**Kick-off: indoor delivery robot**

Hotels, apartment blocks and offices want small orders taken to the customer without sending staff upstairs. We will build a wheeled delivery robot. It rides lifts by itself, calls the recipient and opens its one locked bin for a code typed on a screen.

- **Volume and cost:** 1,000 a year for five years, at a factory cost of 4,500 dollars at most.
- **Load:** 10 kg. The bin takes a carton 220 mm wide, 180 deep and 240 high, loaded at least 500 mm above the floor.
- **Size:** at most 600 mm across and 1,100 mm high. The narrowest doorway is 700 mm clear, and the robot must turn round within that width.
- **Mass:** at most 60 kg empty, so that two people can lift it.
- **Travel:** 0.9 m/s on the level. Laden, it takes 12 degree ramps, 13 mm thresholds and 30 mm lift gaps.
- **Endurance:** eight hours of mixed work on a charge.
- **Dock:** our existing dock charges a 36 V battery at 5 A through two bars, 53 and 79 mm above the floor.
- **Safety:** it stops short of descending stairs from full speed. With power lost or the stop button pressed it stays put on a ramp, yet staff can still push a dead robot away.
- **Bin door:** open within 3 s. It presses on a hand with 50 N at most. Shut, it withstands a 150 N push or sideways pull, with or without power.
- **Spills:** half a litre spilt in the bin stays there and can be wiped out.

We are a sheet-metal and assembly firm. We have no welders and nobody to trim or finish shells by hand. Any moulding tool that we buy must open in one straight line.

---

**What ramps and doorways ask**

I budget 47 kg for the robot. Adding up the pieces gives about 51 kg before cables, so I size the loads with 51. With 10 kg aboard, a 12 degree ramp asks 61 × 9.81 × sin 12° = 124 N at the floor. A body 500 mm across leaves 100 mm on each side in a 700 mm doorway, which gives the steering room for error.

**One axle across the middle**

Turning within 700 mm decides the wheel layout. Two driven wheels 150 mm behind the centre would swing the nose round a circle of 2 × (250 + 150) = 800 mm. I put them on the centre line, 370 mm apart, so a round body turns within its own outline. Six swivel casters carry it fore and aft.

The battery, 150 × 230 × 140 mm, lies between the wheels. Above it come the electronics, then the bin and the door drive, with the screen on top. The loading edge is 588 mm above the floor.

The middle casters stand 34 and 58 mm further out than the corner pairs. While the casters trail the same way, a 30 mm lift gap therefore never takes both rows of one end together.

**Keeping the tyres on the floor**

With rigid wheels, the foot of a 12 degree ramp leaves the tyres 176 × 204 / 380 × tan 12° = 20 mm in the air. Each wheel carrier therefore slides on two upright 12 mm guides, 20 mm down and 13 mm up, between polyurethane sleeves.

Two coil springs press each carrier down with about 55 N apiece. With the wheel unit's own weight that puts 162 N under each tyre and leaves 174 N on the casters. Stronger springs would take still more load off the casters, which keep the robot upright on a ramp. On the ramp the tyres need a friction of 124 / 324 = 0.38.

The carrier is 5 mm steel, cut and bent. Bending alone cannot align four ball bushings, so their seats are milled in one set-up afterwards and the holes drilled in line.

**Drive and brakes**

Each wheel must give 62 N × 0.086 m = 5.3 N m on the ramp. A bought hub motor with a 172 mm tyre is rated at 7 N m and peaks at 18. At 0.9 m/s it turns at 100 rpm. It needs no gearbox, and its encoder, driver and bearings come with it. A separate motor, gearbox and brake would have to share the room beside the battery.

A spring-applied brake of 9 N m in each hub holds without current. Dropped at full speed, the brakes would pitch the robot. After a press of a stop button the drives therefore slow it first, at 1.6 m/s², and after 0.9 / 1.6 = 0.6 s a timer drops the brakes and then cuts the drives. Should the drives fail to slow it, it runs on for 0.9 × 0.6 = 0.54 m before the brakes drop, and up to 0.25 m after. This stays open: a speed check that drops them sooner isn't in the model yet. A small primary battery feeds a release switch, so staff can push a robot whose main pack is flat.

The stop button on the trunk, at 407 mm, is low for a standing adult, so a second one stands on the head, at about 960 mm. It sits behind the screen: in front of it the head is only about 20 mm deep inside, and the switch needs 42.

The axle has flats and sits in a slot of the carrier that is open below. The torque passes by shape, and the wheel comes out downward.

**A door that needs no room outside**

A hinged leaf over this mouth would swing about 270 mm into the corridor. Instead the door is a curved shutter that turns 100 degrees about the body's axis, inside the trunk. It hangs from a 3 mm steel carrier above the bin, on two 6001 bearings.

A rolled steel band stiffens its lower edge. An inward push presses this band onto acetal rollers, which are set in slots once the door hangs.

The worm gearmotor gives 0.55 N m at 30 rpm. A 4:1 belt makes that about 2 N m and 45 degrees a second. A torque limiter on the small pulley slips at 2 N m, or 8 N m at the door, which is 38 to 44 N along the door's edge.

A spring-thrown bolt locks the door without power. A sideways pull of 150 N at 213 mm radius puts 150 × 213 / 109.5 = 292 N on it, and it holds 500.

**A bin that keeps its spills**

The liner is one closed tub with a gutter under the door's track. The gutter drains into the well, which holds about 68,000 mm² × 20 mm = 1.4 litres below the rim. Screws enter blind bosses from below, and collars around the four roller pins that pass through the gutter stand higher than the rim. The loading edge lifts off three pegs for wiping.

**Flat plates, heavy ones low**

The cost limit and the lack of welders rule out a cast or welded chassis. The frame is five laser-cut plates joined by pillars, posts and screws. The base is 8 mm steel and the deck 3 mm steel, which keeps weight low. Bin floor, roof and crown plate are aluminium, 3, 3 and 2 mm thick. The guides' holes are reamed and the plates' threads tapped in jigs.

**Shells from straight-opening tools**

Formed or laminated shells would need trimming by hand. Five thousand sets justify injection tools. Skirt and trunk are each split into a door-side and a far-side half, so each half leaves its tool in a straight line. They are ABS with 3 mm walls; the door is PC-ABS, the light band and rim lens polycarbonate. The upper screws of the trunk stand in slots, because ABS grows more than the frame.

**Looking ahead, and not behind**

A laser scanner, a depth camera and six ultrasonic sensors face forward, with a safety edge round the leading side of the lip. Two range sensors look down at 45 degrees and meet the floor over 380 mm ahead of the leading caster. Stopping from 0.9 m/s within 250 mm takes 0.9² / 0.5 = 1.6 m/s².

A second scanner for the door side loses to the cost limit. The robot backs only onto its dock or off a threshold, at 0.15 m/s, over floor that it has just seen. A person who steps in behind it would go unnoticed, so the door side of the lip needs a safety edge too. Its gap at the contacts must be too narrow for a leg, which has to be checked on the dock, and the robot must back slowly enough to stop within the edge's give: from 0.15 m/s it takes 20 mm, more than the present edge is deep.

**Power and cables**

The pack is 36 V, 24 Ah. A round of work is estimated at 86 W, so eight hours take 688 Wh of its 864. Bought converters supply 24 V and 12 V.

Cables rise on the far side and the left flank, which the door never sweeps. The wheel leads bow freely for the springing. Each shell's wires end in a plug that is joined while the shell stands 260 mm off.

**Building and opening it**

Casters, guides and wheel units go on the base plate first. The guides' upper screws then draw the deck down against the springs. Bin, door and head follow, and the shells close last, with their screws driven from the far side. With the skirt and service panel off, the battery slides out on its tray.

**Check against the brief**

- **Cost:** not costed; a priced parts list is needed before release. The screwed plate frame, the complete hub motors and the single scanner serve it.
- **Size:** met, 500 × 512 × 968 mm including the safety edge and the stop button on the head. It turns within about 525 mm.
- **Mass:** met on the estimate of 51 kg plus cables; to be weighed.
- **Payload:** met. The bin floor sags about 1 mm under 10 kg spread evenly. A 180 mm strip of it, loaded in the middle, sees 98 × 316 / 4 / 270 = 29 MPa and yields at about 190.
- **Carton and loading height:** met. The mouth is about 270 mm wide and 274 high under the lamp, and the well about 220 deep at the carton's sides.
- **Speed:** met without margin, 100 rpm × π × 0.172 m = 0.90 m/s; the hub's maker must confirm it on a low battery.
- **Ramps:** torque met; grip to be tested. At a 12 degree crest the floor rises about 15 mm between the corner casters, so the wheels reach their stops and the body rocks over. At the foot the 20 mm drop is used up. Shorter sleeves must give more travel both ways.
- **Thresholds:** to be tested. A square 13 mm edge should pass at 0.15 m/s with a friction of 0.45. The 50 mm casters cannot start against one from rest, so the robot must back off first.
- **Lift gaps and stair stop:** to be tested.
- **Eight hours:** to be tested. Four fifths of the pack is 691 Wh, so there is no reserve beyond that fifth.
- **Holding on a ramp:** the brakes meet it, 9 N m against 5.3; the tyres' grip is to be tested. **Pushing a dead robot:** met, for about two hours of brake release.
- **Dock:** heights met, contacts at 53 and 79 mm; its charging voltage must be checked against the LiFePO4 pack.
- **Lifts, calls and code:** screen and router are in the model; the link to the lifts and the software aren't, and must be specified.
- **Door:** opens in 2.2 s, met. Hand force is 44 N at most by the limiter's setting; its scatter, and what the moving door's momentum adds, are to be tested. The lock holds the 150 N sideways pull toward open. Toward shut, 150 × 213 / 156 = 205 N lands on a rubber buffer with one M3 screw, so a solid stop must back it. Carrier and rollers take the push, but the pins and the floor's edge under them have yet to be calculated. So has the surround, onto which a pull low on the door cocks it by about 2 mm.
- **Spill:** met on the level, missed on a steep ramp. Climbing 12 degrees puts the door side of the 270 mm well 57 mm lower, so most of half a litre runs over the 20 mm rim. The well's floor must go lower, with the plate that it stands on; the depth that holds half a litre at 12 degrees has to be worked out, and takes room from the cables below.
- **Tools and labour:** met, if the moulder delivers the shells drilled and the trunk painted. Every mould opens straight, and nothing is welded.

Two weaknesses remain. A sideways push at the head tips the empty robot at about 51 × 9.81 × 0.143 / 0.89 = 80 N, because I chose the narrow body. A wider base within the 600 mm allowed must set the casters further out. How far has to be worked out, then tested with pushes; it costs room in doorways and longer wheel travel.

If power fails at full speed, the brakes drop at once and pitch the robot by an estimated 4 to 6 degrees, and on a wider base the longer wheel travel would let it pitch as far. This stop and the one by button both have to be tested, empty and laden.

The model below still has the narrow stance, the shallow well and a bare door side, and it lacks the speed check, the door's solid stop and the longer wheel travel. All six hold up its release: the well, the door's stop and the wheel travel for the brief's sake, the others because people could be hurt.

design.py (build123d, millimetres) builds the pieces and their assembly, and ends with product, the parts list, where each made piece names the folder of its shop programs. Its other words: bodies: what moves as one, the first standing still; joins: how the copies of a body hold; joints: a tree, each at 0 in the pose drawn; after: joints that move first; holds_by: the pair that keeps a setting, or hand, or load; loose: taken away before the rest moves; stops: copies that meet at the end of a range; couples: gears, screws, belts and cables; rolls: how it runs on the floor; springs: their two ends; cables: drawn only; order: each copy with the way it comes from, and how far; show: about six seconds of the product at work; along: threaded on before the wire is fixed; carries: the load of its use; yearly: how many are made in a year; spec: the ratings, loads, sizes and flows of such a product; drives: what moves each axis; tools: tool points with their payload. Part 1 of 4:

FILE: design.py
"""An indoor delivery robot. The door faces -y; the robot drives toward +y, sensors first."""

import math
from functools import cache

from build123d import *


# ---- Shells ----
WALL = 3
DRAFT, FINE_DRAFT = 1, 0.6
SEAM = 0.4  # gap round covers and panels
PLASTIC_CLEAR_D, REAR_HOLE_D, REAR_SEAT_T = 3.8, 5, 2.5  # for M3, and for the far half's M4 screws
BOSS_D, PILOT_D, BOSS_CLEAR_D = 7.5, 2.8, 4.5  # for 3.5 thread-forming screws
REAR_WELL_D, REAR_SLOT, LAP_ANGLE = 11, (7.5, 4.5), 0.7  # the upper screws stand in slots, so that the trunk can grow
SEAM_INSET, SEAM_WELL_W, SEAM_LUG_W, SEAM_HOLE_D, SEAM_PILOT = 4.3, 8, 12.4, 4, 30  # screws across the side seams, driven from the far side
LOCATOR, LOCATOR_NOSE, LOCATOR_HOLE_D = (11, 1.6), (5.6, 9), 6.6  # crossed ribs; width and length of their nose

SKIRT_R, SKIRT_Z, CREASE_Z = 250, 34, 84
BAND_R, BAND_Z = 231.5, 248
PAD_WIDTHS, PAD_Z, PAD_CORNER_R = (106, 80), 120, 14
PAD_BEVEL = (0.6, 1.5)  # run of its flanks and its top for each millimetre of height
COVER_SIZE, COVER_Z, COVER_T = (155, 39), 173, 1.8
CONTACT_SIZE, CONTACT_ZS, CONTACT_T = (38, 11), (53, 79), 1.8
CONTACT_SHANK, CONTACT_SCREW_X = (32, 7), 10
COVER_PIVOT_X = 34  # the rebate ends here: a press on the cover's right end tips its left end out
SKIRT_SEAM_ZS, SKIRT_RIB_Z, SKIRT_SCREW_X = (100, 225), 244, 60
STRIP_WALL_R, STRIP_WALL_Z, BAND_T, BAND_BORE_R = 214, 241, 2.5, 201
BAND_SCREWS = [(206, angle) for angle in (60, 120, 240, 300)]  # radius, angle
EDGE_Z, EDGE_SECTION, EDGE_HALF, LOW_SONAR_XS, LOW_SONAR_Z = 50, (12, 25), 65, (-80, 80), 150  # on the far side

TRUNK_FOOT, TRUNK_WAIST, TRUNK_TOP = (229, 266), (213.5, 550), (242.5, 885)  # radius, height
TRUNK_Z, RIM_Z = TRUNK_FOOT[1], TRUNK_TOP[1]
TRUNK_RIB_ZS, TRUNK_SEAM_ZS, LEDGE_Z, LEDGE_X, JAMB_GLUE = (350, 480), (333, 510, 690, 866), 881, 182, 0.2
STOP_Z, STOP_WIDTHS, STOP_HEIGHT, STOP_CORNER_R = 407, (162, 94), 70, (12, 7)
WELL_D, LEGEND_D, STOP_HOLE_D, STOP_BACK_Y = 45, 65, 22.3, -192
STOP_SCREWS = [(x, STOP_Z + dz) for x in (-30, 30) for dz in (-44, 44)]

JAMB_ANGLE, JAMB_LEAN, JAMB_Z = 45, 2.3, 700  # the jambs' planes meet the axis at JAMB_Z
SILL_Z, SILL_SLOPE, SILL_CORNER_R = 557, 45, 18
SILL_LAND_Z = 536.5  # the sill ends below in a land, which takes its gate
APRON_R, BROW_R, BROW_CORNER_R = 195.5, 186, 20
DOOR_FOOT, DOOR_EDGE, DOOR_TOP = (194.5, 581), (213, 864), (184, 883)  # radius, height
DOOR_GAP, DOOR_EDGE_R = 2, 3
DOOR_HALF, DOOR_TRAVEL, DOOR_FLANGE_R = 52, 100, 166

LENS_EDGE, HEAD_FOOT = (242.2, 901), (221, 909.5)  # radius, height
LENS_Z = RIM_Z + 1.5  # the head stands on the crown plate; the gap takes up the scatter and the growth of the trunk
HOOD_R, HOOD_Y, HOOD_Z = 131, 58, 960  # the circle that the shoulders slope up to
TOP_Z, TOP_SLOPE, TOP_EDGE_R = 938, 6.5, 40
SCREEN_SIZE, SCREEN_Y, GLASS_T = (230, 152), 8, 1.8
CAP_D, CAP_Y, CAP_RISE, CAP_TAPER = 48, 150, 2.5, 12
HEAD_STOP_AT, HEAD_LEGEND = (60, 113), (45, 27, 0.5)  # behind the screen, where the head is deep enough for the switch; its ring's outside, bore and thickness
VENT_RADII, VENT_W, VENT_ANGLE, VENT_HALF = range(166, 212, 9), 3, 86, 12
MIC_XS, MIC_Y, PINHOLE_D = (-57, -19, 19, 57), -120, 2.5
PINHOLES = [(0, -86), (136, -36)]  # open to the hollow of the head
EAVE_Z, HEAD_RING_R, HEAD_RING_Z, RIM_STRIP_ZS, RIM_WAY_Z = 907.5, 219, 877, (894, 904), 884
SCREEN_MODULE, MESH_T = (211, 127, 6), 0.3  # the outline of a 9 inch LCD

SCANNER_Y, SCANNER_VIEW, SLOT_Z = 160, 240, 318
CAMERA_Z, CAMERA_MOUTH, CAMERA_WINDOW, CAMERA_WINDOW_Y = 780, (124, 76), (96, 34), 207
SONAR_XS, SONAR_Z, SONAR_D = (-66, -22, 22, 66), 700, 18
LOUVRE_ZS, LOUVRE_SIZE = range(385, 446, 12), (110, 4)
STAIR_WINDOW_AT, STAIR_WINDOW = (97, 424), (30, 26, 8)  # the stair sensors look out here

# ---- Frame ----
BASE_Z, BASE_T, BASE_R, BASE_FRONT_Y, BASE_FAR_Y, EDGE_TAP_DEPTH = 70, 8, 242, -218, 231, 12
BASE_TOP = BASE_Z + BASE_T
PLATE_T = 3
DECK_Z, DECK_R = TRUNK_Z, 225
DECK_TOP = DECK_Z + PLATE_T
FLOOR_Z, FLOOR_R, FLOOR_TONGUE = 541, 190, (88, -184)  # the tongue's width and edge; it carries two rollers
FLOOR_TOP = FLOOR_Z + PLATE_T
ROOF_Z, ROOF_R = 869, 188
ROOF_TOP = ROOF_Z + PLATE_T
CROWN_Z, CROWN_T, CROWN_R, CROWN_FRONT_Y = 903, 2, 210, -122
CROWN_TOP = CROWN_Z + CROWN_T
TAB_W, TAB_TIP, BROW_TAB_TIP = 24, 8, 6  # the tips reach this far past their holes; the door's screws pass under the crown plate's
DECK_TAB, FLOOR_TAB, BROW_TAB = (70, -196, 291), (62, -180, 517), (60, -161, 894)  # x to each side, face, hole height
REAR_LOW_TAB, REAR_HIGH_TAB = (52, 190, 517), (52, 212, 845)
SILL_TAB, SPRUE_D, SURROUND_PILOT = (25, -191, 545), 7, 11
HEAD_BOSSES = [(197, side * a) for a in (65, 110, 150) for side in (-1, 1)]  # radius, angle
HEAD_RIB_T, HEAD_RIB_H, HEAD_RIB_R, HEAD_RIB_Y = 1.4, 25, 180, -129  # thickness at the foot; the circle on which the ribs end toward the brow; the cross rib
HEAD_RIBS = [(25, HEAD_RIB_Y), (75, -75)]  # x to each side, far end; the outer ones pass beside the microphones
HOOD_BACK_Y, HOOD_T, HOOD_FOOT_W = 116, 2.5, 14
HOOD_SCREWS = [(-108, 82), (108, 82), (-24, 106), (24, 106)]
SERVICE_Y, SERVICE_W, MAGNET_XS, MAGNET = -214, 140, (-62, 27), (6, 3)
BIN_HALF_W, BIN_BACK_Y, BIN_CORNER_R, BIN_WELL_R, BIN_RIM_R, BIN_RIM_Z = 140, 110, 47, 160, 186, 567
BIN_SCREWS, BIN_BOSS_H = [(side * x, y) for x, y in ((126, -72), (119, 84)) for side in (-1, 1)], 11  # blind bosses: the well is a closed tub
GUTTER_R, GUTTER_HALF_W, GUTTER_Z, GUTTER_WALL, GUTTER_FALL = 190.5, 139.5, 552, 2.2, 1  # it runs under the door's track and drains into the well
COLLAR_D, COLLAR_BORE, COLLAR_WEB, COLLAR_Z = 19.5, 15, 12, BIN_RIM_Z + 2  # round the rollers' pins, higher than the gutter's rim
SEAL_SECTION, SEAL_Z, SEAL_HALF = (3, 6), BIN_RIM_Z - 5.5, 46  # foam between the gutter's rim and the apron, squeezed by a third
TREAD_EDGES, TREAD_T, TREAD_FOOT_Z = ((BIN_WELL_R, 585.5), (187.5, 588.5)), 2.5, GUTTER_Z + 5  # radius, height: the track cover falls toward the well
TREAD_PEGS, TREAD_PEG, TREAD_LEG_D, TREAD_LEG_BORE = [(178, a) for a in (-40, 0, 40)], (5, 14), 8.5, 5.5  # radius, angle
DOOR_SCREWS = [(173, a) for a in range(-45, 46, 18)]  # radius, angle
DOOR_BAND_R, DOOR_BAND_T, DOOR_BAND_ZS = 191, 2, (571, 597)
LOWER_POSTS, UPPER_POST, POST_W, POST_CROSS_ZS = [(158, 25), (110, -135)], (160, 55), 20, (86, 186)
PILLARS, PILLAR_D = [(92, -155), (102, -90), (100, 150)], 16
CROWN_SPACERS, SPACER_D = [(178, 165), (178, 225), (178, 296)], 12  # radius, angle; clear of the door's sweep
BASE_VENTS, DECK_VENTS = [(0, 125), (0, 148)], [(0, -120), (0, -140), (0, -160)]
DECK_WAY, SIDE_WAY, FLOOR_WAY, PANEL_WAY, WAY_D = (45, 72), (-166, 0), (0, 145), (-8, 362), 26  # cable ways
LAMP_WAY, STRIP_WAY, SMALL_WAY_D = (-70, 20), (-211, -56), 6
THIN_T, PANEL_T, PANEL_Y, PANEL_ZS = 1.5, 2, 35, (335, 505)
CLEAR, PITCH = {3: 3.4, 4: 4.5, 5: 5.5, 6: 6.6}, {3: 0.5, 4: 0.7, 5: 0.8, 6: 1}
TAP_DEPTH, SPACER_TAP_DEPTH, CHAMFER = 15, 10, 0.5
CLINCH_D, CLINCH_BODY = {3: 4.2, 4: 5.4}, {3: (6.3, 1.5), 4: (7.9, 2)}  # self-clinching nuts: hole; body's diameter and height
STANDING = (Align.CENTER, Align.CENTER, Align.MIN)

# ---- Wheels and springing ----
WHEEL_D, WHEEL_W, RIM_D, TRACK, HUB_GAP = 172, 50, 146, 370, 6
AXLE_Z, AXLE_D, AXLE_FLATS, AXLE_LENGTH = WHEEL_D / 2, 16, 13, 26
BRAKE_R, BRAKE_ZS = 44, (27, 43, 45)  # inside the hub: back and face of the magnet, and the back of the disc
AXLE_WELL_X, TIE_AT, LOOM_TIE = 92, (104.5, 62, DECK_Z - 9), (20, -20)  # where the base plate's slot ends; where the hub's leads and those from the door side are tied
WEB_X, CARRIER_T, EAR_Z, EAR_W, FLANGE_Z, TONGUE_HALF = TRACK / 2 - WHEEL_W / 2 - HUB_GAP, 5, 110, 44, 200, 23
FLANGE_X, FACING, FACED_X = 112, 0.8, WEB_X - CARRIER_T - 0.6  # the flanges' tips; what is milled off the bushes' seats after bending, and how far
GUIDE, GUIDE_D, STOP_TUBE_D, STOP_TUBE_GRIP = (129, 50), 12, 16, 0.3
SPIGOT_D, SPIGOT_PLAY, SPIGOTS, GUIDE_TAP_DEPTH, GUIDE_WASHER = 10, 0.02, (7.5, 2.7), 20, (18, 6.4, 1.6)  # the spigots stand in reamed holes of base plate and deck
BUSH_D, BUSH_LENGTH, BUSH_FLANGE, BUSH_SCREW_Y, BUSH_HOLE_D = 21, 30, (42, 27, 6), 16, 21.5  # LMH12UU; each finds its place on the guide before it is screwed tight
WHEEL_DROP, WHEEL_RISE = 20, 13  # the foot of a 12 degree ramp, and a 13 mm threshold
SPRING_WIRE, SPRING_OUTER, SPRING_COILS, SPRING_FREE = 1.8, 22, 8, 94  # 55 N each: 162 N under each tyre, and 174 N left on the casters
# More would lift the empty robot's casters on a 12 degree ramp. Laden, it takes a square 13 mm threshold at 0.15 m/s with a friction of 0.45.
# The middle casters stand further out than the corner ones, so that one or the other bridges a lift's gap.
CASTERS = [(-143, -142), (143, -142), (0, -176), (-143, 146), (143, 146), (0, 204)]
CASTER_WAYS = (-1, 1, 1, -1, -1, -1)  # the way along y in which each wheel trails as it stands
CASTER_D, CASTER_W, CASTER_TRAIL, CASTER_HOLES, CASTER_PLATE_T = 50, 20, 14, 38, 2.5
CLIFF, CLIFF_AT, CLIFF_EARS, CLIFF_WINDOW_D = (16, 14, 12), (107, 190), 13, 10  # they look straight down, and guard turning and docking at 0.15 m/s
STAIR_AT, STAIR_TOE, STAIR_TILT = (85, 135), 12, 45  # the stair sensors' beams meet the floor 385 before the leading caster; a stop from 0.9 m/s takes 250
STAIR_SENSOR, STAIR_HOLE_X, STAIR_KNEE, STAIR_DROP, STAIR_BRACKET_W, STAIR_SCREW_X = (35, 21, 13), 14, (36, 470), 17, 40, 11

# ---- Door drive ----
CARRIER_Z, CARRIER_R, CARRIER_HALF, SPOKE_W = DOOR_TOP[1] - WALL - PLATE_T, 181, 50, 24
BEARING, BEARING_GAP, PIVOT_FOOT, RING_BORE = (12, 28, 8), 8, (16, 3), 12.1  # 6001
HUB_D, HUB_SEAT, HUB_BORE, HUB_FLANGE_D, HUB_FLANGE_T, PULLEY_SCREW_R = 36, BEARING[1] - 0.01, 24, 60, 4, 24.5  # seat M7
TEETH, BELT_PITCH, BELT_W, PULLEY_H, MOTOR_Y = (15, 60), 5, 9, 13, 152  # a 500 mm belt
MOTOR_HOLES, SHAFT_D, SHAFT_FLAT, SHAFT_LENGTH = [(x, y) for x in (-30, 12) for y in (-14, 14)], 8, 3, 28
ROLLER_ANGLES, ROLLER_D, ROLLER_W, ROLLER_Z, ROLLER_BORE = (-30, -10, 10, 30, 80, 128), 20, 10, COLLAR_Z + 1.5, 8
ROLLER_PIN_D, ROLLER_PIN_FOOT, ROLLER_PIN_BODY_D, ROLLER_PIN_TIP, ROLLER_PLAY = 7.9, (16, 3), 10, 1.5, 0.3  # the foot bridges the slot
CLIP, CLIP_GROOVE_W, ROLLER_WASHER = (6, 12, 0.7), 0.75, (15, 5.3, 1.2)  # DIN 6799: groove, outside, thickness; ISO 7093
ROLLER_GAP, ROLLER_SET, MOTOR_SLIDE = 0.3, 2, (6, 2)  # each roller is set to the hung door in a slot; the motor slides in to take the belt, and out to tension it
BUFFER, BUFFER_R, END_SENSOR_R, END_SENSOR_H, SEAT_H = (16, 10), 156, 141, 3.5, 3  # SEAT_H: under their screws' heads
LOCK, LOCK_ANGLE, LOCK_R, LOCK_EARS = (26, 44, 16), -72, 104, (19, 16)  # LOCK_R: the face that its bolt leaves
BOLT, BOLT_OUT, LOCK_TRAVEL = (10, 8), 9, 8
HASP_RADII, HASP_END, HASP_PLAY = (LOCK_R + 2, 134), LOCK_ANGLE - 12, 0.5  # an arm of the carrier: the bolt stands 7 deep in its notch

# ---- Electrics ----
BATTERY, BATTERY_Y, TRAY_W, TRAY_SCREW = (150, 230, 140), -13, 130, (20, -146)  # on its tray it slides out from under the straps, toward the door side
BATTERY_SOCKETS, BATTERY_SOCKET_Z = {"battery": -62, "charge": -36}, 195
STRAP_W, STRAP_YS, STRAP_TOE_X = 40, (-55, 55), BATTERY[0] / 2 + 22
FOAM, FOAM_R, FOAM_X, FOAM_SQUEEZE = (30, 36, 6), 3, 55, 1.8  # squeezed by 30%
BOARD_T, BOARD_EDGE, BOARD_CORNER_R, BOARD_HOLE_D, SPACER_H = 1.6, 5, 3, 3.2, 10
POWER_BOARD, POWER_AT, CONTROL_BOARD, CONTROL_AT = (170, 96), (0, 158), (120, 90), (-80, 430)
POWER_PLUGS = {"battery": (-62, -38), "charge": (-76, 9), "dock": (-76, -16), "jack": (-76, -2), "24 V": (66, -38), "12 V": (66, -27), "left hub": (-46, 39), "right hub": (46, 39),
               "left CAN": (-62, 41), "right CAN": (62, 41), "control": (-46, 28), "safety": (-44, 18), "stop": (64, -16), "release": (79, -4), "reserve": (79, -27),
               "left cliffs": (-79, 26), "right cliffs": (79, 26), "skirt": (56, 28)}
CONTROL_PLUGS = {"door motor": (-38, 37), "shut": (-18, 37), "open": (-4, 37), "lamp": (9, 37), "rim": (21, 37), "sonar": (37, 37),
                 "supply": (-42, -37), "power board": (-18, -37), "band": (8, -37), "computer": (36, -37), "safety": (54, -8), "stairs": (54, 22), "lock": (-8, 19), "stop": (15, 19)}
COMPUTER, COMPUTER_Y, EAR_T = (140, 120, 50), -40, 2
CONVERTER, CONVERTERS, CONVERTER_EARS = (74, 74, 30), [(30, 430), (110, 430)], 43
ROUTER, ROUTER_AT, ROUTER_EARS = (100, 70, 26), (-80, 430), 56
SPEAKER, SPEAKER_AT, SPEAKER_EARS = (26, 66, 9), (178, -13), 39
LAMP, LAMP_Y, SCANNER_HOLES, STOP_TRAVEL = (160, 16, 6), LAMP_WAY[1], 50, 4
CAMERA, CAMERA_HOLE_XS, CAMERA_BRACKET_SCREW = (90, 25, 25), (-22.5, 22.5), (18, 188)
CAMERA_BEND_Y, CAMERA_TILT, CAMERA_DROP = 208, 20, 86
SERVICE_SCREW, SWITCH_X, RELEASE_X, JACK_X, PORT_X = (50, -198), -38, -12, 10, 52
RESERVE, RESERVE_AT, RESERVE_EARS = (70, 52, 36), (5, 121), 33  # the release battery, behind the service panel
LOOM_SECTION, LOOM_SOCKET_YS, LOOM_NOSE, LOOM_PLUG_L, LOOM_BARB = (12.6, 7.6), (-10, 14), (10, 5, 8), 12, 0.6  # in-line connectors, about their tie mounts
LOOM_KEY, LOOM_KEY_XS = (1.2, 1), {"Loom": 0, "Power": -2.5, "Network": 2.5}  # each kind has its coding rib in a place of its own
LOOM_DECK_AT, LOOM_STOP_AT, LOOM_POST_Z = (128, 112), (70, -90), 760
CONTACT_DEPTH, CONTACT_TAP_DEPTH, CONTACT_CARRIER, CONTACT_POCKET = 7.5, 5, (46, 44, 9), 5.5
CONTACT_POCKET_SIZE, POST_HOLE_D, LUG_T = (CONTACT_SHANK[0] + 1, CONTACT_SHANK[1] + 1), 7, 0.8


# ======== Shapes that several pieces share ========

def tan(angle):
    return math.tan(math.radians(angle))


def polar(r, angle):
    """A place at a radius and an angle from the middle of the door, counted toward +x."""
    return r * math.sin(math.radians(angle)), -r * math.cos(math.radians(angle))


def both(*places):
    """The places and their mirror images across x = 0."""
    return [(side * x, *rest) for x, *rest in places for side in (-1, 1)]


def across(y):
    """The upright plane at y, with x to the right and z up; it faces the door side."""
    return Plane.XZ.offset(-y)


def level(z):
    return Plane.XY.offset(z)


TOP = Plane(origin=(0, 0, TOP_Z), x_dir=(1, 0, 0), z_dir=(0, -tan(TOP_SLOPE), 1))
LIP = Plane(origin=(0, -SKIRT_R, SKIRT_Z), x_dir=(1, 0, 0), z_dir=(0, -1, tan(DRAFT)))  # touches the skirt's lip
CONTACT_PLACES = [(0, z - SKIRT_Z) for z in CONTACT_ZS]
LAND_T = 4.4  # wall behind the contacts


def top_z(y):
    return TOP_Z + y * tan(TOP_SLOPE)


def turned(*points, half=180, middle=0):
    """A body of revolution about z through (radius, height) points, half degrees to each side of middle."""
    with BuildPart() as body:
        with BuildSketch(Plane.XZ.rotated((0, 0, middle - half - 90))):
            Polygon(*points, align=None)
        revolve(axis=Axis.Z, revolution_arc=2 * half)
    return body.part


def peg(at, way, d, length, draft=0):
    """A round peg that starts with diameter d and widens by its draft."""
    place = Plane(origin=at, z_dir=way)
    return Solid.make_cone(d / 2, d / 2 + length * tan(draft), length, place) if draft else Solid.make_cylinder(d / 2, length, place)


def trapezoid(widths, low, high, radii):
    """An outline with a lower and an upper width, and its lower and upper corners rounded."""
    with BuildSketch() as outline:
        Polygon((-widths[0] / 2, low), (widths[0] / 2, low), (widths[1] / 2, high), (-widths[1] / 2, high), align=None)
        fillet(outline.vertices().group_by(Axis.Y)[0], radii[0])
        fillet(outline.vertices().group_by(Axis.Y)[-1].filter_by(lambda v: abs(v.X) > 1), radii[1])
    return outline.sketch


def oblong(plane, at, size, depth, draft=0):
    """An oblong plug from the plane along its normal; it narrows by its draft."""
    with BuildPart() as plug:
        with BuildSketch(plane):
            with Locations(at):
                SlotOverall(*size)
        extrude(amount=depth, taper=draft)
    return plug.part


def ring_rib(r, tip, z, thick, half, middle, gap=0):
    """A tapered rib from the wall at r in to tip, half degrees to each side of middle, with thick as (root, tip). It leaves x = -gap to gap free."""
    with BuildPart() as rib:
        add(turned((r + 1, z - thick[0] / 2), (r + 1, z + thick[0] / 2), (tip, z + thick[1] / 2), (tip, z - thick[1] / 2), half=half, middle=middle))
        if gap:
            x, y = gap - 4, polar(SKIRT_R + 10, middle)[1]
            with BuildSketch(level(z)):
                Polygon(*[(-gap, 0), (-x, y), (x, y), (gap, 0)][::-1 if middle else 1], align=None)
            extrude(amount=thick[0], both=True, mode=Mode.SUBTRACT)
    return rib.part


def seam_screws(radius, zs):
    """(x, z) of the screws across both side seams of a shell."""
    return both(*[(radius(z) - SEAM_INSET, z) for z in zs])


def seam_lugs(screws, width, y, depth):
    """At each screw a body along y, round about the screw and open toward the skin; it widens along its depth, which is negative toward the far side."""
    return [oblong(across(y), (x + math.copysign(8, x), z), (16 + width, width), depth, -FINE_DRAFT) for x, z in screws]


def seam_bosses(screws):
    """The bosses of a door-side half, with their pilot holes."""
    return [lug - peg((x, 0, z), (0, -1, 0), PILOT_D, SEAM_PILOT, -FINE_DRAFT) for lug, (x, z) in zip(seam_lugs(screws, BOSS_D - 0.5, 0, 75), screws)]


def seam_wells(screws):
    """The hollows in which the screws of a far half lie, with their holes."""
    return seam_lugs(screws, SEAM_WELL_W, REAR_SEAT_T, -80) + [peg((x, 0, z), (0, 1, 0), SEAM_HOLE_D, REAR_SEAT_T) for x, z in screws]


def locator(x, y, z, depth):
    """Crossed ribs that bear on a tab at y, with a nose that slides into the tab's hole."""
    (w, t), (nose, reach) = LOCATOR, LOCATOR_NOSE
    with BuildPart() as ribs:
        with BuildSketch(Plane(origin=(x, y, z), x_dir=(1, 0, 0), z_dir=(0, -1, 0))):
            Rectangle(w, t)
            Rectangle(t, w)
        extrude(amount=depth, taper=-FINE_DRAFT)
        for back, width, thick in ((0, nose, t), (reach, nose - 2, t - 0.3)):
            with BuildSketch(across(y + back)):
                with Locations((x, z)):
                    Rectangle(width, thick)
        loft(ruled=True)
    return ribs.part


def sonar_sockets(places):
    return [peg(at, (0, 1, 0), SONAR_D + 4, 30, DRAFT) for at in places]


def sonar_bores(places):
    return [peg(at, (0, 1, 0), SONAR_D, 30, FINE_DRAFT) for at in places]


# ======== Skirt: two halves that close round the base plate ========

def lip_r(z):
    return SKIRT_R - (z - SKIRT_Z) * tan(DRAFT)


def skirt_r(z):
    return lip_r(z) if z < CREASE_Z else BAND_R + (lip_r(CREASE_Z) - BAND_R) * (BAND_Z - z) / (BAND_Z - CREASE_Z)


def skirt_cone(inset, half, middle=0):
    """Lip and cone, or what lies inset under their skin."""
    return turned((0, SKIRT_Z), *[(skirt_r(z) - inset, z) for z in (SKIRT_Z, CREASE_Z, BAND_Z)], (0, BAND_Z), half=half, middle=middle)


@cache
def skirt_body(inset=0, half=90):
    """The door side of the skirt with its contact pad, or what lies inset under their skin."""
    with BuildPart() as body:
        add(skirt_cone(inset, half))
        with BuildPart():
            for rise in (-2, 14):
                with BuildSketch(across(rise + inset - lip_r(PAD_Z))):
                    flank, top = (rise * run - inset / 2 for run in PAD_BEVEL)
                    lean = (PAD_WIDTHS[0] - PAD_WIDTHS[1]) / (PAD_Z - CREASE_Z)
                    widths = (PAD_WIDTHS[0] + 2 * flank + lean * 20, PAD_WIDTHS[1] + 2 * flank - lean * top)
                    add(trapezoid(widths, CREASE_Z - 20, PAD_Z + top, (1, PAD_CORNER_R + flank)))
            loft(ruled=True)
            add(turned((0, CREASE_Z), (lip_r(CREASE_Z) - inset, CREASE_Z), (lip_r(BAND_Z) - inset, BAND_Z), (0, BAND_Z), half=half), mode=Mode.INTERSECT)
    return body.part


@cache
def skirt_room():
    """The hollow of the door-side half."""
    with BuildPart() as room:
        add(skirt_body(WALL, 100))
        split(bisect_by=LIP.offset(-LAND_T), keep=Keep.BOTTOM)
    return room.part


def cover_plug(grow):
    """The service cover's outline, drawn from the service panel outward."""
    return oblong(across(SERVICE_Y), (0, COVER_Z), [s - 0.8 + 2 * grow for s in COVER_SIZE], 45, -DRAFT)


@cache
def skirt_openings():
    """The service window with its rebate, and the seats of both contacts."""
    with BuildPart() as openings:
        add(cover_plug(SEAM))
        with BuildPart(mode=Mode.SUBTRACT):
            add(skirt_body(COVER_T))
            split(bisect_by=Plane(origin=(COVER_PIVOT_X, -skirt_r(COVER_Z), 0), z_dir=(1, -tan(3), 0)), keep=Keep.BOTTOM)
        add(cover_plug(-4))
        for place in CONTACT_PLACES:
            add(oblong(LIP.offset(-CONTACT_T), place, [s + 2 * SEAM for s in CONTACT_SIZE], 6, -3))
            add(oblong(LIP.offset(-LAND_T), place, [s + SEAM for s in CONTACT_SHANK], 6, -3))
    return openings.part


SKIRT_SEAM = seam_screws(skirt_r, SKIRT_SEAM_ZS)
SKIRT_SCREWS = both((SKIRT_SCREW_X, BASE_FAR_Y, BASE_Z + BASE_T / 2))
LOW_SONARS = [(x, math.sqrt(skirt_r(LOW_SONAR_Z) ** 2 - x * x) - 16, LOW_SONAR_Z) for x in LOW_SONAR_XS]
EDGE_WAY = (0, lip_r(EDGE_Z) - WALL, EDGE_Z)


def skirt_ribs(middle):
    """Two ribs that stand on the base plate, and one that centres on the light band."""
    r, thick, tip = lip_r(BASE_TOP) - WALL, (2.1, 1.1), BASE_R - 5
    z = BASE_TOP + (thick[1] + (thick[0] - thick[1]) * (BASE_R - tip) / (r + 1 - tip)) / 2
    return [ring_rib(r, tip, z, thick, 66, middle, gap=110), ring_rib(skirt_r(SKIRT_RIB_Z) - WALL, STRIP_WALL_R + 0.1, SKIRT_RIB_Z, (2.2, 1), 74, middle)]


def make_skirt():
    with BuildPart() as skirt:
        add(skirt_body())
        with BuildPart():  # laps behind the far half
            add(skirt_cone(WALL / 2 + 0.1, 90 + LAP_ANGLE))
            add(seam_lugs(SKIRT_SEAM, SEAM_LUG_W + 2, 0, -5), mode=Mode.SUBTRACT)
        with BuildPart(mode=Mode.SUBTRACT):
            add(skirt_room())
            add(seam_bosses(SKIRT_SEAM), mode=Mode.SUBTRACT)
        add(skirt_ribs(0))
        add(skirt_openings(), mode=Mode.SUBTRACT)
    return skirt.part


@cache
def skirt_sockets():
    """What stands inside the far half: screw wells and sensor sockets."""
    return seam_lugs(SKIRT_SEAM, SEAM_LUG_W, 0, -90) + [peg(at, (0, 1, 0), 13.5, 30, DRAFT) for at in SKIRT_SCREWS] + sonar_sockets(LOW_SONARS)


@cache
def skirt_rear_room():
    """The hollow of the far half, with the rebates for the laps."""
    with BuildPart() as room:
        add(skirt_cone(WALL, 100, 180))
        add([skirt_cone(WALL / 2, LAP_ANGLE + 0.1, side) for side in (-90, 90)])
        add(skirt_sockets(), mode=Mode.SUBTRACT)
    return room.part


def make_skirt_rear():
    with BuildPart() as skirt:
        add(skirt_cone(0, 90, 180))
        add(skirt_rear_room(), mode=Mode.SUBTRACT)
        add(skirt_ribs(180))
        add(seam_wells(SKIRT_SEAM) + sonar_bores(LOW_SONARS), mode=Mode.SUBTRACT)
        for x, y, z in SKIRT_SCREWS:  # screwed to the edge of the base plate
            add(peg((x, y + REAR_SEAT_T, z), (0, 1, 0), 9, 30, DRAFT), mode=Mode.SUBTRACT)
            add(peg((x, y, z), (0, 1, 0), REAR_HOLE_D, WALL), mode=Mode.SUBTRACT)
        add(peg(Vector(EDGE_WAY) - (0, 1, 0), (0, 1, 0), SMALL_WAY_D, 2 * WALL, DRAFT), mode=Mode.SUBTRACT)
    return skirt.part


def make_service_cover():
    with BuildPart() as cover:
        add(cover_plug(0))
        add(skirt_body(), mode=Mode.INTERSECT)
        with BuildPart(mode=Mode.SUBTRACT):
            add(skirt_body(COVER_T))
            for x in MAGNET_XS:  # two magnets hold it on the service panel
                foot = (x, SERVICE_Y, COVER_Z)
                add(peg(foot, (0, -1, 0), MAGNET[0] + 2.5, 30, FINE_DRAFT) - peg(foot, (0, -1, 0), MAGNET[0] - 0.6, 30, -FINE_DRAFT), mode=Mode.SUBTRACT)
                add(peg(foot, (0, -1, 0), MAGNET[0] + 0.1, MAGNET[1]))
    return cover.part


def make_light_band():
    """It hangs under the deck; its inner wall carries the light strip and centres the skirt."""
    r, foot, under, wall = TRUNK_FOOT[0], BAND_Z + SEAM, TRUNK_Z - BAND_T, STRIP_WALL_R
    with BuildPart() as band:
        with BuildSketch(Plane.XZ):
            Polygon((BAND_R, foot), (r, TRUNK_Z), (BAND_BORE_R, TRUNK_Z), (BAND_BORE_R + 0.1, under), (wall - BAND_T, under), (wall - BAND_T + 0.3, STRIP_WALL_Z),
                    (wall - 0.3, STRIP_WALL_Z), (wall, under), (r - 2.7, under), (BAND_R - WALL, foot), align=None)
        revolve(axis=Axis.Z)
        add([peg((*polar(*screw), under), (0, 0, 1), PLASTIC_CLEAR_D, BAND_T) for screw in BAND_SCREWS], mode=Mode.SUBTRACT)
        add(peg((*STRIP_WAY, under), (0, 0, 1), SMALL_WAY_D, BAND_T), mode=Mode.SUBTRACT)
    return band.part


# ======== Trunk ========

@cache
def trunk_body(inset=0, half=180, middle=0):
    """The hourglass, or what lies inset under its skin."""
    foot, waist, top = ((r - inset, z) for r, z in (TRUNK_FOOT, TRUNK_WAIST, TRUNK_TOP))
    with BuildPart() as body:
        with BuildSketch(Plane.XZ.rotated((0, 0, middle - half - 90))):
            with BuildLine():
                ThreePointArc(foot, waist, top)
                Polyline(top, (0, RIM_Z), (0, TRUNK_Z), foot)
            make_face()
        revolve(axis=Axis.Z, revolution_arc=2 * half)
    return body.part


def trunk_r(z):
    arc = Edge.make_three_point_arc(TRUNK_FOOT, TRUNK_WAIST, TRUNK_TOP)
    return arc.arc_center.X - math.sqrt(arc.radius ** 2 - (z - arc.arc_center.Y) ** 2)


def trunk_y(x, z, inset=0):
    """How far from the middle plane the skin lies at x and z."""
    return math.sqrt((trunk_r(z) - inset) ** 2 - x * x)


TRUNK_SEAM = seam_screws(trunk_r, TRUNK_SEAM_ZS)
SONARS = [(x, trunk_y(x, SONAR_Z) - 14, SONAR_Z) for x in SONAR_XS]


def trunk_ribs(middle, gap=0):
    """Two ribs, and the ledge by which the top edge bears on the head's ring."""
    ribs = [ring_rib(trunk_r(z) - WALL, trunk_r(z) - WALL - 7, z, (2.1, 1.1), 78, middle) for z in TRUNK_RIB_ZS]
    return ribs + [ring_rib(trunk_r(LEDGE_Z) - WALL, HEAD_RING_R + 0.1, LEDGE_Z, (2.4, 1), 72, middle, gap)]


def jamb(side, grow=0):
    """The plane of a jamb; its normal points into the doorway."""
    inward = Vector(-side * math.cos(math.radians(JAMB_ANGLE)), -math.sin(math.radians(JAMB_ANGLE)), tan(JAMB_LEAN)).normalized()
    return Plane(origin=Vector(0, 0, JAMB_Z) - inward * grow, z_dir=inward)


@cache
def doorway(grow=0):
    """The recess between jambs, sill, apron and brow, grown by a wall's thickness if asked."""
    apron, brow, out, step_z = APRON_R - grow, BROW_R - grow, 290, DOOR_EDGE[1] + 3
    sill_z = SILL_Z - grow * tan((90 - SILL_SLOPE) / 2)
    with BuildPart() as recess:
        add(turned((out, sill_z - (out - apron) * tan(SILL_SLOPE)), (apron, sill_z), (apron, DOOR_FOOT[1] + 9), (160, DOOR_FOOT[1] + 9),
                   (160, step_z), (brow, step_z), (brow, HOOD_Z), (out, HOOD_Z), half=70))
        for side in (-1, 1):
            split(bisect_by=jamb(side, grow), keep=Keep.TOP)
        flanks = recess.edges().filter_by(lambda e: any(abs(jamb(side, grow).to_local_coords(e @ 0.5).Z) < 0.01 for side in (-1, 1)))
        fillet(flanks.sort_by(lambda e: (e @ 0.5).Z)[:2], SILL_CORNER_R + grow)
        corners = recess.edges().filter_by(lambda e: step_z + 1 < (e @ 0.5).Z < HOOD_Z - 1 and math.hypot((e @ 0.5).X, (e @ 0.5).Y) < brow + 1)
        fillet(corners, BROW_CORNER_R + grow)
        if grow:
            split(bisect_by=level(SILL_LAND_Z + WALL - grow), keep=Keep.TOP)
    return recess.part


def stop_hat(grow, draft=DRAFT):
    """The stop plate's outline, drawn from its back toward the door side."""
    low, high = STOP_Z - STOP_HEIGHT / 2, STOP_Z + STOP_HEIGHT / 2
    with BuildPart() as hat:
        with BuildSketch(across(STOP_BACK_Y)):
            add(trapezoid(STOP_WIDTHS, low, high, STOP_CORNER_R))
            offset(amount=grow + 0.3)
        extrude(amount=40, taper=draft)
    return hat.part


def sill_tab(inset=0):
    """The tab behind the sill with its web; with an inset, the room before it."""
    x, y, z = SILL_TAB
    root = SILL_Z - WALL * tan((90 - SILL_SLOPE) / 2) - (trunk_r(z) - APRON_R) * tan(SILL_SLOPE) + 0.3
    with BuildPart() as tab:
        for face, rise in ((y + WALL - inset, 0.3), (-trunk_r(z) - inset, 0)):
            low, high = root - WALL + inset + rise, z + 6 + inset
            with BuildSketch(across(face)):
                with Locations((0, (low + high) / 2)):
                    Rectangle(2 * (x + 7 + inset - rise), high - low)
        loft(ruled=True)
    return tab.part


def make_trunk_front():
    with BuildPart() as shell:
        add(trunk_body(0, 90))
        with BuildPart():  # laps behind the far half
            add(trunk_body(WALL / 2 + 0.1, 90 + LAP_ANGLE))
            add(seam_lugs(TRUNK_SEAM, SEAM_LUG_W + 2, 0, -5), mode=Mode.SUBTRACT)
        with BuildPart(mode=Mode.SUBTRACT):
            add(trunk_body(WALL, 100))
            add(seam_bosses(TRUNK_SEAM) + [locator(*at, 45) for at in both(DECK_TAB, FLOOR_TAB)], mode=Mode.SUBTRACT)
        add(trunk_ribs(0, LEDGE_X))
        for x, z in STOP_SCREWS:
            y = STOP_BACK_Y - 2.5
            add(peg((x, y, z), (0, -1, 0), BOSS_D - 0.5, trunk_y(x, z, WALL / 2) + y, FINE_DRAFT))
            add(peg((x, y, z), (0, -1, 0), PILOT_D, trunk_y(x, z, WALL) + y, -FINE_DRAFT), mode=Mode.SUBTRACT)
        add((sill_tab() & trunk_body(WALL / 2, 60)) - sill_tab(WALL))
        add(doorway(WALL + JAMB_GLUE), mode=Mode.SUBTRACT)
        add(stop_hat(SEAM / 2, -FINE_DRAFT), mode=Mode.SUBTRACT)
        for at in both(SILL_TAB):
            add(peg(at, (0, 1, 0), BOSS_CLEAR_D, WALL), mode=Mode.SUBTRACT)
        add(peg((0, *SILL_TAB[1:]), (0, 1, 0), SPRUE_D, WALL), mode=Mode.SUBTRACT)  # the sprue is drilled out here
    return shell.part


def scanner_wedge(grow=0):
    """The plan of the room that the scanner looks through."""
    lean = tan(SCANNER_VIEW / 2 - 90)
    apex, back = SCANNER_Y - 3 - grow * math.hypot(1, lean), HOOD_BACK_Y - grow
    with BuildSketch() as plan:
        Polygon((-260, apex - 260 * lean), ((back - apex) / lean, back), ((apex - back) / lean, back), (260, apex - 260 * lean), (260, 260), (-260, 260), align=None)
    return plan.sketch


@cache
def scanner_slot():
    r = trunk_r(SLOT_Z) - WALL
    with BuildPart() as slot:
        extrude(level(TRUNK_Z - 10) * scanner_wedge(), 80)
        add(turned((r - 8, TRUNK_Z - 10), (r + 20, TRUNK_Z - 10), (r + 20, SLOT_Z + 20 * tan(20)), (r - 8, SLOT_Z - 8 * tan(20))), mode=Mode.INTERSECT)
    return slot.part


def camera_funnel(grow=0):
    """The recess before the depth camera."""
    with BuildPart() as funnel:
        for y, (w, h), r in ((CAMERA_WINDOW_Y, CAMERA_WINDOW, 10), (CAMERA_WINDOW_Y + 30, CAMERA_MOUTH, 22)):
            with BuildSketch(across(y)):
                with Locations((0, CAMERA_Z)):
                    RectangleRounded(w + 2 * grow, h + 2 * grow, r + grow)
        loft(ruled=True)
    return funnel.part


@cache
def trunk_rear_room():
    """The hollow of the far half, with the rebates for the laps; camera recess, screw wells and sensor sockets stand in it."""
    with BuildPart() as room:
        add(trunk_body(WALL, 100, 180))
        add([trunk_body(WALL / 2, LAP_ANGLE + 0.1, side) for side in (-90, 90)])
        add(camera_funnel(3.2), mode=Mode.SUBTRACT)
        add([peg(at, (0, 1, 0), REAR_WELL_D + 4.5, 30, DRAFT) for at in both(REAR_LOW_TAB, REAR_HIGH_TAB)], mode=Mode.SUBTRACT)
        add(sonar_sockets(SONARS) + seam_lugs(TRUNK_SEAM, SEAM_LUG_W, 0, -90), mode=Mode.SUBTRACT)
    return room.part


def make_trunk_rear():
    with BuildPart() as shell:
        add(trunk_body(0, 90, 180))
        add(trunk_rear_room(), mode=Mode.SUBTRACT)
        add(trunk_ribs(180))
        add(scanner_slot(), mode=Mode.SUBTRACT)
        add(camera_funnel(), mode=Mode.SUBTRACT)
        add([peg((x, y + REAR_SEAT_T, z), (0, 1, 0), REAR_WELL_D, 30, DRAFT) for x, y, z in both(REAR_LOW_TAB, REAR_HIGH_TAB)], mode=Mode.SUBTRACT)
        add([peg(at, (0, 1, 0), REAR_HOLE_D, WALL) for at in both(REAR_LOW_TAB)], mode=Mode.SUBTRACT)
        with BuildSketch(across(REAR_HIGH_TAB[1])):
            with Locations(*both(REAR_HIGH_TAB[::2])):
                SlotOverall(*REAR_SLOT, rotation=90)
        extrude(amount=-WALL, mode=Mode.SUBTRACT)
        add(seam_wells(TRUNK_SEAM) + sonar_bores(SONARS), mode=Mode.SUBTRACT)
        for z in LOUVRE_ZS:
            add(oblong(across(200), (0, z), LOUVRE_SIZE, -25, -DRAFT), mode=Mode.SUBTRACT)
        with BuildSketch(across(175)):
            with Locations(*both(STAIR_WINDOW_AT)):
                RectangleRounded(*STAIR_WINDOW)
        extrude(amount=-35, taper=-DRAFT, mode=Mode.SUBTRACT)
    return shell.part


def make_stop_plate():
    well = (0, STOP_BACK_Y, STOP_Z)
    with BuildPart() as plate:
        add(stop_hat(-SEAM / 2))
        add(trunk_body(0, 60), mode=Mode.INTERSECT)
        with BuildSketch(across(STOP_BACK_Y)):  # ears behind the trunk
            with Locations((0, STOP_Z)):
                RectangleRounded(78, STOP_HEIGHT + 32, 8)
        extrude(amount=2.5, taper=DRAFT)
        with BuildPart(mode=Mode.SUBTRACT):
            add(stop_hat(-2.2))
            add(trunk_body(2.5, 60), mode=Mode.INTERSECT)
            add(peg(well, (0, -1, 0), WELL_D + 3, 40, 2), mode=Mode.SUBTRACT)
        add(peg((0, STOP_BACK_Y - 2.5, STOP_Z), (0, -1, 0), WELL_D - 1.5, 40, 2), mode=Mode.SUBTRACT)
        add(peg(well, (0, -1, 0), STOP_HOLE_D, 3), mode=Mode.SUBTRACT)
        for x, z in STOP_SCREWS:
            add(peg((x, STOP_BACK_Y, z), (0, -1, 0), BOSS_CLEAR_D, 3), mode=Mode.SUBTRACT)
    return plate.part


def make_legend_ring():
    with BuildPart() as ring:
        add(peg((0, STOP_BACK_Y, STOP_Z), (0, -1, 0), LEGEND_D, 40))
        add(peg((0, STOP_BACK_Y, STOP_Z), (0, -1, 0), WELL_D + 0.5, 40), mode=Mode.SUBTRACT)
        add(trunk_body(-0.5, 60), mode=Mode.INTERSECT)
        add(trunk_body(0, 60), mode=Mode.SUBTRACT)
    return ring.part


def scanner_bay(grow, top):
    """The scanner's room up to a height, with drafted walls."""
    with BuildPart() as bay:
        extrude(level(DECK_TOP) * scanner_wedge(grow), top - DECK_TOP, taper=DRAFT)
    return bay.part

def make_scanner_hood():
    top = SLOT_Z + HOOD_T
    with BuildPart() as hood:
        add(scanner_bay(HOOD_T + 1, top))
        extrude(level(DECK_TOP) * scanner_wedge(HOOD_T + 1 + HOOD_FOOT_W), HOOD_T, taper=DRAFT)
        add(scanner_bay(1, SLOT_Z), mode=Mode.SUBTRACT)
        add(turned((0, DECK_TOP), (trunk_r(DECK_TOP) - WALL - 1, DECK_TOP), (trunk_r(top) - WALL - 0.5, top), (0, top)), mode=Mode.INTERSECT)
        for x, y in HOOD_SCREWS:
            add(peg((x, y, DECK_TOP), (0, 0, 1), PLASTIC_CLEAR_D, HOOD_T), mode=Mode.SUBTRACT)
    return hood.part


# ======== Door and bin ========

@cache
def door_sweep():
    """The room in which the door turns."""
    (r0, z0), (r1, z1), (r2, z2) = DOOR_FOOT, DOOR_EDGE, DOOR_TOP
    return turned((0, z0 - DOOR_GAP), (r0 + DOOR_GAP - 0.5, z0 - DOOR_GAP), (r1 + DOOR_GAP - 0.5, z1 + DOOR_GAP / 2), (r2 + DOOR_GAP / 2, z2 + DOOR_GAP), (0, z2 + DOOR_GAP), half=70)


@cache
def upper_skin():
    """Trunk, rim and head as one body."""
    with BuildPart() as skin:
        add(trunk_body())
        add(turned((0, RIM_Z), TRUNK_TOP, LENS_EDGE, HEAD_FOOT, (0, HEAD_FOOT[1])))
        add(hood_body())
    return skin.part


def make_door_surround():
    with BuildPart() as surround:
        add(doorway(WALL))
        add(upper_skin(), mode=Mode.INTERSECT)
        add([locator(*at, 18) for at in both(BROW_TAB)])  # located in the crown plate
        for x, y, z in both(SILL_TAB):  # screwed to the trunk's tab
            add(peg((x, y, z), (0, -1, 0), BOSS_D - 0.5, 17, FINE_DRAFT))
        add(doorway(), mode=Mode.SUBTRACT)
        add(door_sweep(), mode=Mode.SUBTRACT)
        for at in both(SILL_TAB):
            add(peg(at, (0, -1, 0), PILOT_D, SURROUND_PILOT, -FINE_DRAFT), mode=Mode.SUBTRACT)
    return surround.part


def door_body(half):
    """The cone and ledge of the door's skin, half degrees to each side."""
    with BuildPart() as body:
        with BuildSketch(Plane.XZ.rotated((0, 0, -half - 90))) as section:
            Polygon((0, DOOR_FOOT[1]), DOOR_FOOT, DOOR_EDGE, DOOR_TOP, (0, DOOR_TOP[1]), align=None)
            fillet(section.vertices().sort_by(Axis.X)[-1], DOOR_EDGE_R)
        revolve(axis=Axis.Z, revolution_arc=2 * half)
    return body.part


def make_door():
    (r0, z0), (r1, z1), (r2, z2) = DOOR_FOOT, DOOR_EDGE, DOOR_TOP
    land = DOOR_BAND_ZS[1]  # upright inside as far as the band reaches
    with BuildPart() as door:
        add(door_body(DOOR_HALF))
        add(turned((0, z0), (DOOR_BAND_R, z0), (DOOR_BAND_R, land), (r0 - WALL + (r1 - r0) * (land + 10 - z0) / (z1 - z0), land + 10), (r1 - WALL - 0.1, z1 - 1.5),
                   (r2 - 1, z2 - WALL), (DOOR_FLANGE_R, z2 - WALL), (DOOR_FLANGE_R, z2), (0, z2), half=DOOR_HALF + 10), mode=Mode.SUBTRACT)
        for r, angle in DOOR_SCREWS:  # screwed to its carrier
            add(peg((*polar(r, angle), z2), (0, 0, -1), PLASTIC_CLEAR_D, WALL), mode=Mode.SUBTRACT)
    return door.part


@cache
def bin_body(grow=0):
    """The bin's room with the well in its floor, grown by a wall's thickness if asked."""
    floor, rim, out = FLOOR_TOP + WALL - grow, BIN_RIM_Z - grow, 260
    with BuildPart() as room:
        with BuildSketch(level(floor)):
            with Locations((0, BIN_BACK_Y + grow)):
                RectangleRounded(2 * (BIN_HALF_W + grow), out + BIN_BACK_Y + 50, BIN_CORNER_R + grow, align=(Align.CENTER, Align.MAX))
        extrude(amount=ROOF_Z - floor, taper=-DRAFT)
        add(turned((0, floor), (BIN_WELL_R + grow, floor), (BIN_WELL_R + grow + 3, rim), (out, rim), (out, ROOF_Z), (0, ROOF_Z)), mode=Mode.INTERSECT)
        fillet(room.faces().sort_by(Axis.Z)[0].edges(), 6 + grow)
    return room.part


def liner_pilots():
    return [peg((x, y, FLOOR_TOP), (0, 0, 1), PILOT_D, BIN_BOSS_H - 2, -FINE_DRAFT) for x, y in BIN_SCREWS]


def between_walls(half_w, low, high):
    """The door side of the bin from low to high; it is half_w to each side at the top, and narrows downward."""
    foot = half_w - (high - low) * tan(DRAFT)
    with BuildPart() as room:
        with BuildSketch(across(-BIN_CORNER_R)):
            Polygon((-foot, low), (foot, low), (half_w, high), (-half_w, high), align=None)
        extrude(amount=BIN_WELL_R)
    return room.part


def gutter_body():
    """The outside of the gutter under the door's track."""
    foot = GUTTER_R - (BIN_RIM_Z - GUTTER_Z) * tan(DRAFT)
    return turned((0, GUTTER_Z), (foot, GUTTER_Z), (GUTTER_R, BIN_RIM_Z), (0, BIN_RIM_Z), half=80) & between_walls(GUTTER_HALF_W, GUTTER_Z, BIN_RIM_Z)


def gutter_rollers():
    return [(place, angle) for place, angle in zip(ROLLERS, ROLLER_ANGLES) if abs(angle) < SEAL_HALF]


@cache
def gutter_room():
    """The gutter's channel. It falls toward the well; the rollers' collars and the cover's pegs stand in it."""
    r, low, top = GUTTER_R - GUTTER_WALL, GUTTER_Z + WALL - GUTTER_FALL / 2, COLLAR_Z + 1
    with BuildPart() as room:
        add(turned((BIN_WELL_R - 1, low), (r - 0.2, low + GUTTER_FALL), (r, BIN_RIM_Z - 2), (GUTTER_R - 0.7, BIN_RIM_Z), (GUTTER_R - 0.6, top), (BIN_WELL_R - 1, top), half=80))
        add(between_walls(GUTTER_HALF_W - GUTTER_WALL, GUTTER_Z, top), mode=Mode.INTERSECT)
        add(gutter_posts(), mode=Mode.SUBTRACT)
    return room.part


@cache
def gutter_posts():
    """Collars, each tied to the rim by a web, and pegs on their pads."""
    foot, (peg_d, peg_h) = GUTTER_Z + 1, TREAD_PEG
    with BuildPart() as posts:
        for (x, y), angle in gutter_rollers():
            add(peg((x, y, COLLAR_Z), (0, 0, -1), COLLAR_D, COLLAR_Z - foot, DRAFT))
            with BuildSketch(level(foot).rotated((0, 0, angle))):
                with Locations((0, 1 - GUTTER_R)):
                    Rectangle(COLLAR_WEB, COLLAR_D / 3, align=(Align.CENTER, Align.MIN))
            extrude(amount=BIN_RIM_Z - 2.5 - foot, taper=DRAFT)
        for place in TREAD_PEGS:
            add(peg((*polar(*place), TREAD_FOOT_Z), (0, 0, -1), TREAD_LEG_D, TREAD_FOOT_Z - foot, DRAFT))
            add(peg((*polar(*place), TREAD_FOOT_Z), (0, 0, 1), peg_d, peg_h, -DRAFT))
    return posts.part


def liner_envelope(top=ROOF_Z):
    """The liner's walls end a few millimetres inside the door."""
    shoulder = (DOOR_EDGE[0] - 9, ROOF_Z - 14)
    return turned((0, FLOOR_TOP), (BIN_RIM_R - 2, FLOOR_TOP), shoulder, *[(ROOF_R - 3, ROOF_Z)] * (top > shoulder[1]), (0, top))


def make_bin_liner():
    """One closed tub: the well, and the gutter that takes what falls into the door's track."""
    with BuildPart() as liner:
        add(bin_body(WALL))
        add(liner_envelope(), mode=Mode.INTERSECT)
        add(gutter_body())
        add([bin_body(), gutter_room()], mode=Mode.SUBTRACT)
        add(gutter_posts())
        add([peg((x, y, COLLAR_Z), (0, 0, -1), COLLAR_BORE, COLLAR_Z - GUTTER_Z, DRAFT) for (x, y), _ in gutter_rollers()], mode=Mode.SUBTRACT)
        add([peg((x, y, FLOOR_TOP + BIN_BOSS_H), (0, 0, -1), BOSS_D - 0.5, BIN_BOSS_H, DRAFT) for x, y in BIN_SCREWS])
        add(liner_pilots() + [peg((*polar(*place), GUTTER_Z), (0, 0, 1), TREAD_PEG[0], WALL, -DRAFT) for place in TREAD_PEGS], mode=Mode.SUBTRACT)
    return liner.part


def make_track_cover():
    """The bin's loading edge. It covers the rollers, sheds toward the well, and lifts off its pegs so that the gutter can be wiped."""
    ((r0, z0), (r1, z1)), t, foot = TREAD_EDGES, TREAD_T, TREAD_FOOT_Z
    with BuildPart() as cover:
        with BuildSketch(Plane.XZ.rotated((0, 0, -170))) as section:
            Polygon((r0 + 0.4, foot), (r0 + t - 0.4, foot), (r0 + t, z0 - t + 0.3), (r1, z1 - t), (r1 - 0.1, z1), (r0, z0), align=None)
            for corner, radius in (((r0, z0), t + 1), ((r0 + t, z0 - t), 1), ((r1, z1), 1)):
                fillet(section.vertices().sort_by_distance(corner)[0], radius)
        revolve(axis=Axis.Z, revolution_arc=160)
        add(between_walls(GUTTER_HALF_W - GUTTER_WALL - 0.5, foot - 1, z1 + 1), mode=Mode.INTERSECT)
        for place in TREAD_PEGS:
            add(peg((*polar(*place), foot), (0, 0, 1), TREAD_LEG_D, z0 + 0.5 - foot, FINE_DRAFT))
            add(peg((*polar(*place), foot), (0, 0, 1), TREAD_LEG_BORE, z0 - 1 - foot, -FINE_DRAFT), mode=Mode.SUBTRACT)
    return cover.part


def make_gutter_seal():
    (t, high), low = SEAL_SECTION, SEAL_Z
    r0, r1 = (GUTTER_R - (BIN_RIM_Z - z) * tan(DRAFT) for z in (low, low + high))
    return turned((r0, low), (r0 + t, low), (r1 + t, low + high), (r1, low + high), half=SEAL_HALF)


# ======== Head ========

@cache
def hood_body(inset=0):
    """Shoulders and sloping top of the head, or the room inset under them."""
    r, z = HEAD_FOOT
    front, far = (inset * math.hypot(1, (r - HOOD_R + way * HOOD_Y) / (HOOD_Z - z)) for way in (1, -1))
    with BuildPart() as body:
        for share in (0, 1.2):
            centre = (0, share * HOOD_Y + (front - far) / 2, z + share * (HOOD_Z - z))
            with BuildSketch(Plane(origin=centre, x_dir=(0, -1, 0), z_dir=(0, 0, 1))):
                Circle(r - share * (r - HOOD_R) - (front + far) / 2)
        loft(ruled=True)
        split(bisect_by=TOP.offset(-inset), keep=Keep.BOTTOM)
        fillet(body.faces().filter_by(GeomType.PLANE).sort_by(Axis.Z)[-1].edges(), TOP_EDGE_R - inset)
    return body.part


@cache
def head_room():
    """The hollow of the head cover."""
    ring = HEAD_RING_R - 2.5
    with BuildPart() as room:
        add(hood_body(WALL))
        add(turned((0, HEAD_RING_Z), (ring + 0.35, HEAD_RING_Z), (ring, HEAD_FOOT[1]), (0, HEAD_FOOT[1])))
        add(turned((0, HEAD_RING_Z), (ring + 0.35, HEAD_RING_Z), (ring, HEAD_FOOT[1]), (ring - 1, HOOD_Z), (0, HOOD_Z)), mode=Mode.INTERSECT)
    return room.part


def screen_plug(grow, draft):
    """The screen's outline as an upright plug through the top."""
    w, h = SCREEN_SIZE[0], SCREEN_SIZE[1] * math.cos(math.radians(TOP_SLOPE))
    with BuildPart() as plug:
        with BuildSketch(level(TOP_Z - 20)):
            with Locations((0, SCREEN_Y)):
                RectangleRounded(w + 2 * grow, h + 2 * grow, 2)
        extrude(amount=40, taper=-draft)
    return plug.part


@cache
def head_openings():
    """Screen window, speaker slots, pinholes and the seat of the cap."""
    with BuildPart() as openings:
        add(screen_plug(0.1, DRAFT))
        split(bisect_by=TOP.offset(-GLASS_T), keep=Keep.TOP)
        add(screen_plug(-6, DRAFT))
        for r in VENT_RADII:
            for side in (-1, 1):
                low, high = HEAD_FOOT[1], HEAD_FOOT[1] + 36
                add(turned((r - VENT_W / 2 + 0.3, low), (r + VENT_W / 2 - 0.3, low), (r + VENT_W / 2 + 0.4, high), (r - VENT_W / 2 - 0.4, high), half=VENT_HALF, middle=side * VENT_ANGLE))
        for x, y in [(x, MIC_Y) for x in MIC_XS] + PINHOLES:
            add(peg((x, y, HEAD_FOOT[1]), (0, 0, 1), PINHOLE_D, 40))
        add(peg(CAP.offset(-8).origin, CAP.z_dir, CAP_D - 2 * (8 + CAP_RISE) * tan(CAP_TAPER), 14, CAP_TAPER))
        add(peg(HEAD_STOP.offset(-WALL / 2).origin - (0, 0, 4), (0, 0, 1), STOP_HOLE_D + 0.5, 8, FINE_DRAFT))  # upright, as the tool opens; the stop switch leans in it
    return openings.part


CAP = TOP.shift_origin((0, CAP_Y, top_z(CAP_Y)))
HEAD_STOP = TOP.shift_origin((*HEAD_STOP_AT, top_z(HEAD_STOP_AT[1])))


def head_ribs():
    """Ribs under the flat top before the screen; they stand on the crown plate's tongue and bear a guest's hand."""
    outlines = [(0, HEAD_RIB_Y, 2 * HEAD_RING_R, HEAD_RIB_T)]
    for x, far in both(*HEAD_RIBS):
        front = -math.sqrt(HEAD_RIB_R ** 2 - x * x)
        outlines.append((x, (front + far) / 2, HEAD_RIB_T, far - front))
    with BuildPart() as ribs:
        for x, y, *size in outlines:
            with BuildSketch(level(CROWN_TOP)):
                with Locations((x, y)):
                    Rectangle(*size)
            extrude(amount=HEAD_RIB_H, taper=-FINE_DRAFT)
    return ribs.part


@cache
def make_head_cover():
    r, z = HEAD_FOOT
    with BuildPart() as head:
        add(hood_body())
        add(turned((0, HEAD_RING_Z), (HEAD_RING_R - 0.35, HEAD_RING_Z), (HEAD_RING_R, EAVE_Z), (r, EAVE_Z), (r, z), (0, z)))
        add(peg(CAP.offset(-4).origin, CAP.z_dir, CAP_D + 10, 4 + CAP_RISE, -25))  # collar round the cap
        with BuildPart(mode=Mode.SUBTRACT):
            add(head_room())
            feet = [(*polar(*boss), CROWN_TOP) for boss in HEAD_BOSSES]  # screwed to the crown plate
            add([peg(foot, (0, 0, 1), BOSS_D - 0.5, 50, FINE_DRAFT) - peg(foot, (0, 0, 1), PILOT_D, 50, -FINE_DRAFT) for foot in feet], mode=Mode.SUBTRACT)
            add(head_ribs(), mode=Mode.SUBTRACT)
        add(head_openings(), mode=Mode.SUBTRACT)
        with BuildSketch(Plane.YZ.offset(-HEAD_RING_R)):  # a notch for the light strip's lead
            add(trapezoid((12, 10), HEAD_RING_Z - 2, RIM_WAY_Z + 5, (0.5, 2)))
        extrude(amount=4, both=True, mode=Mode.SUBTRACT)
        add(doorway(WALL + 0.1), mode=Mode.SUBTRACT)
    return head.part
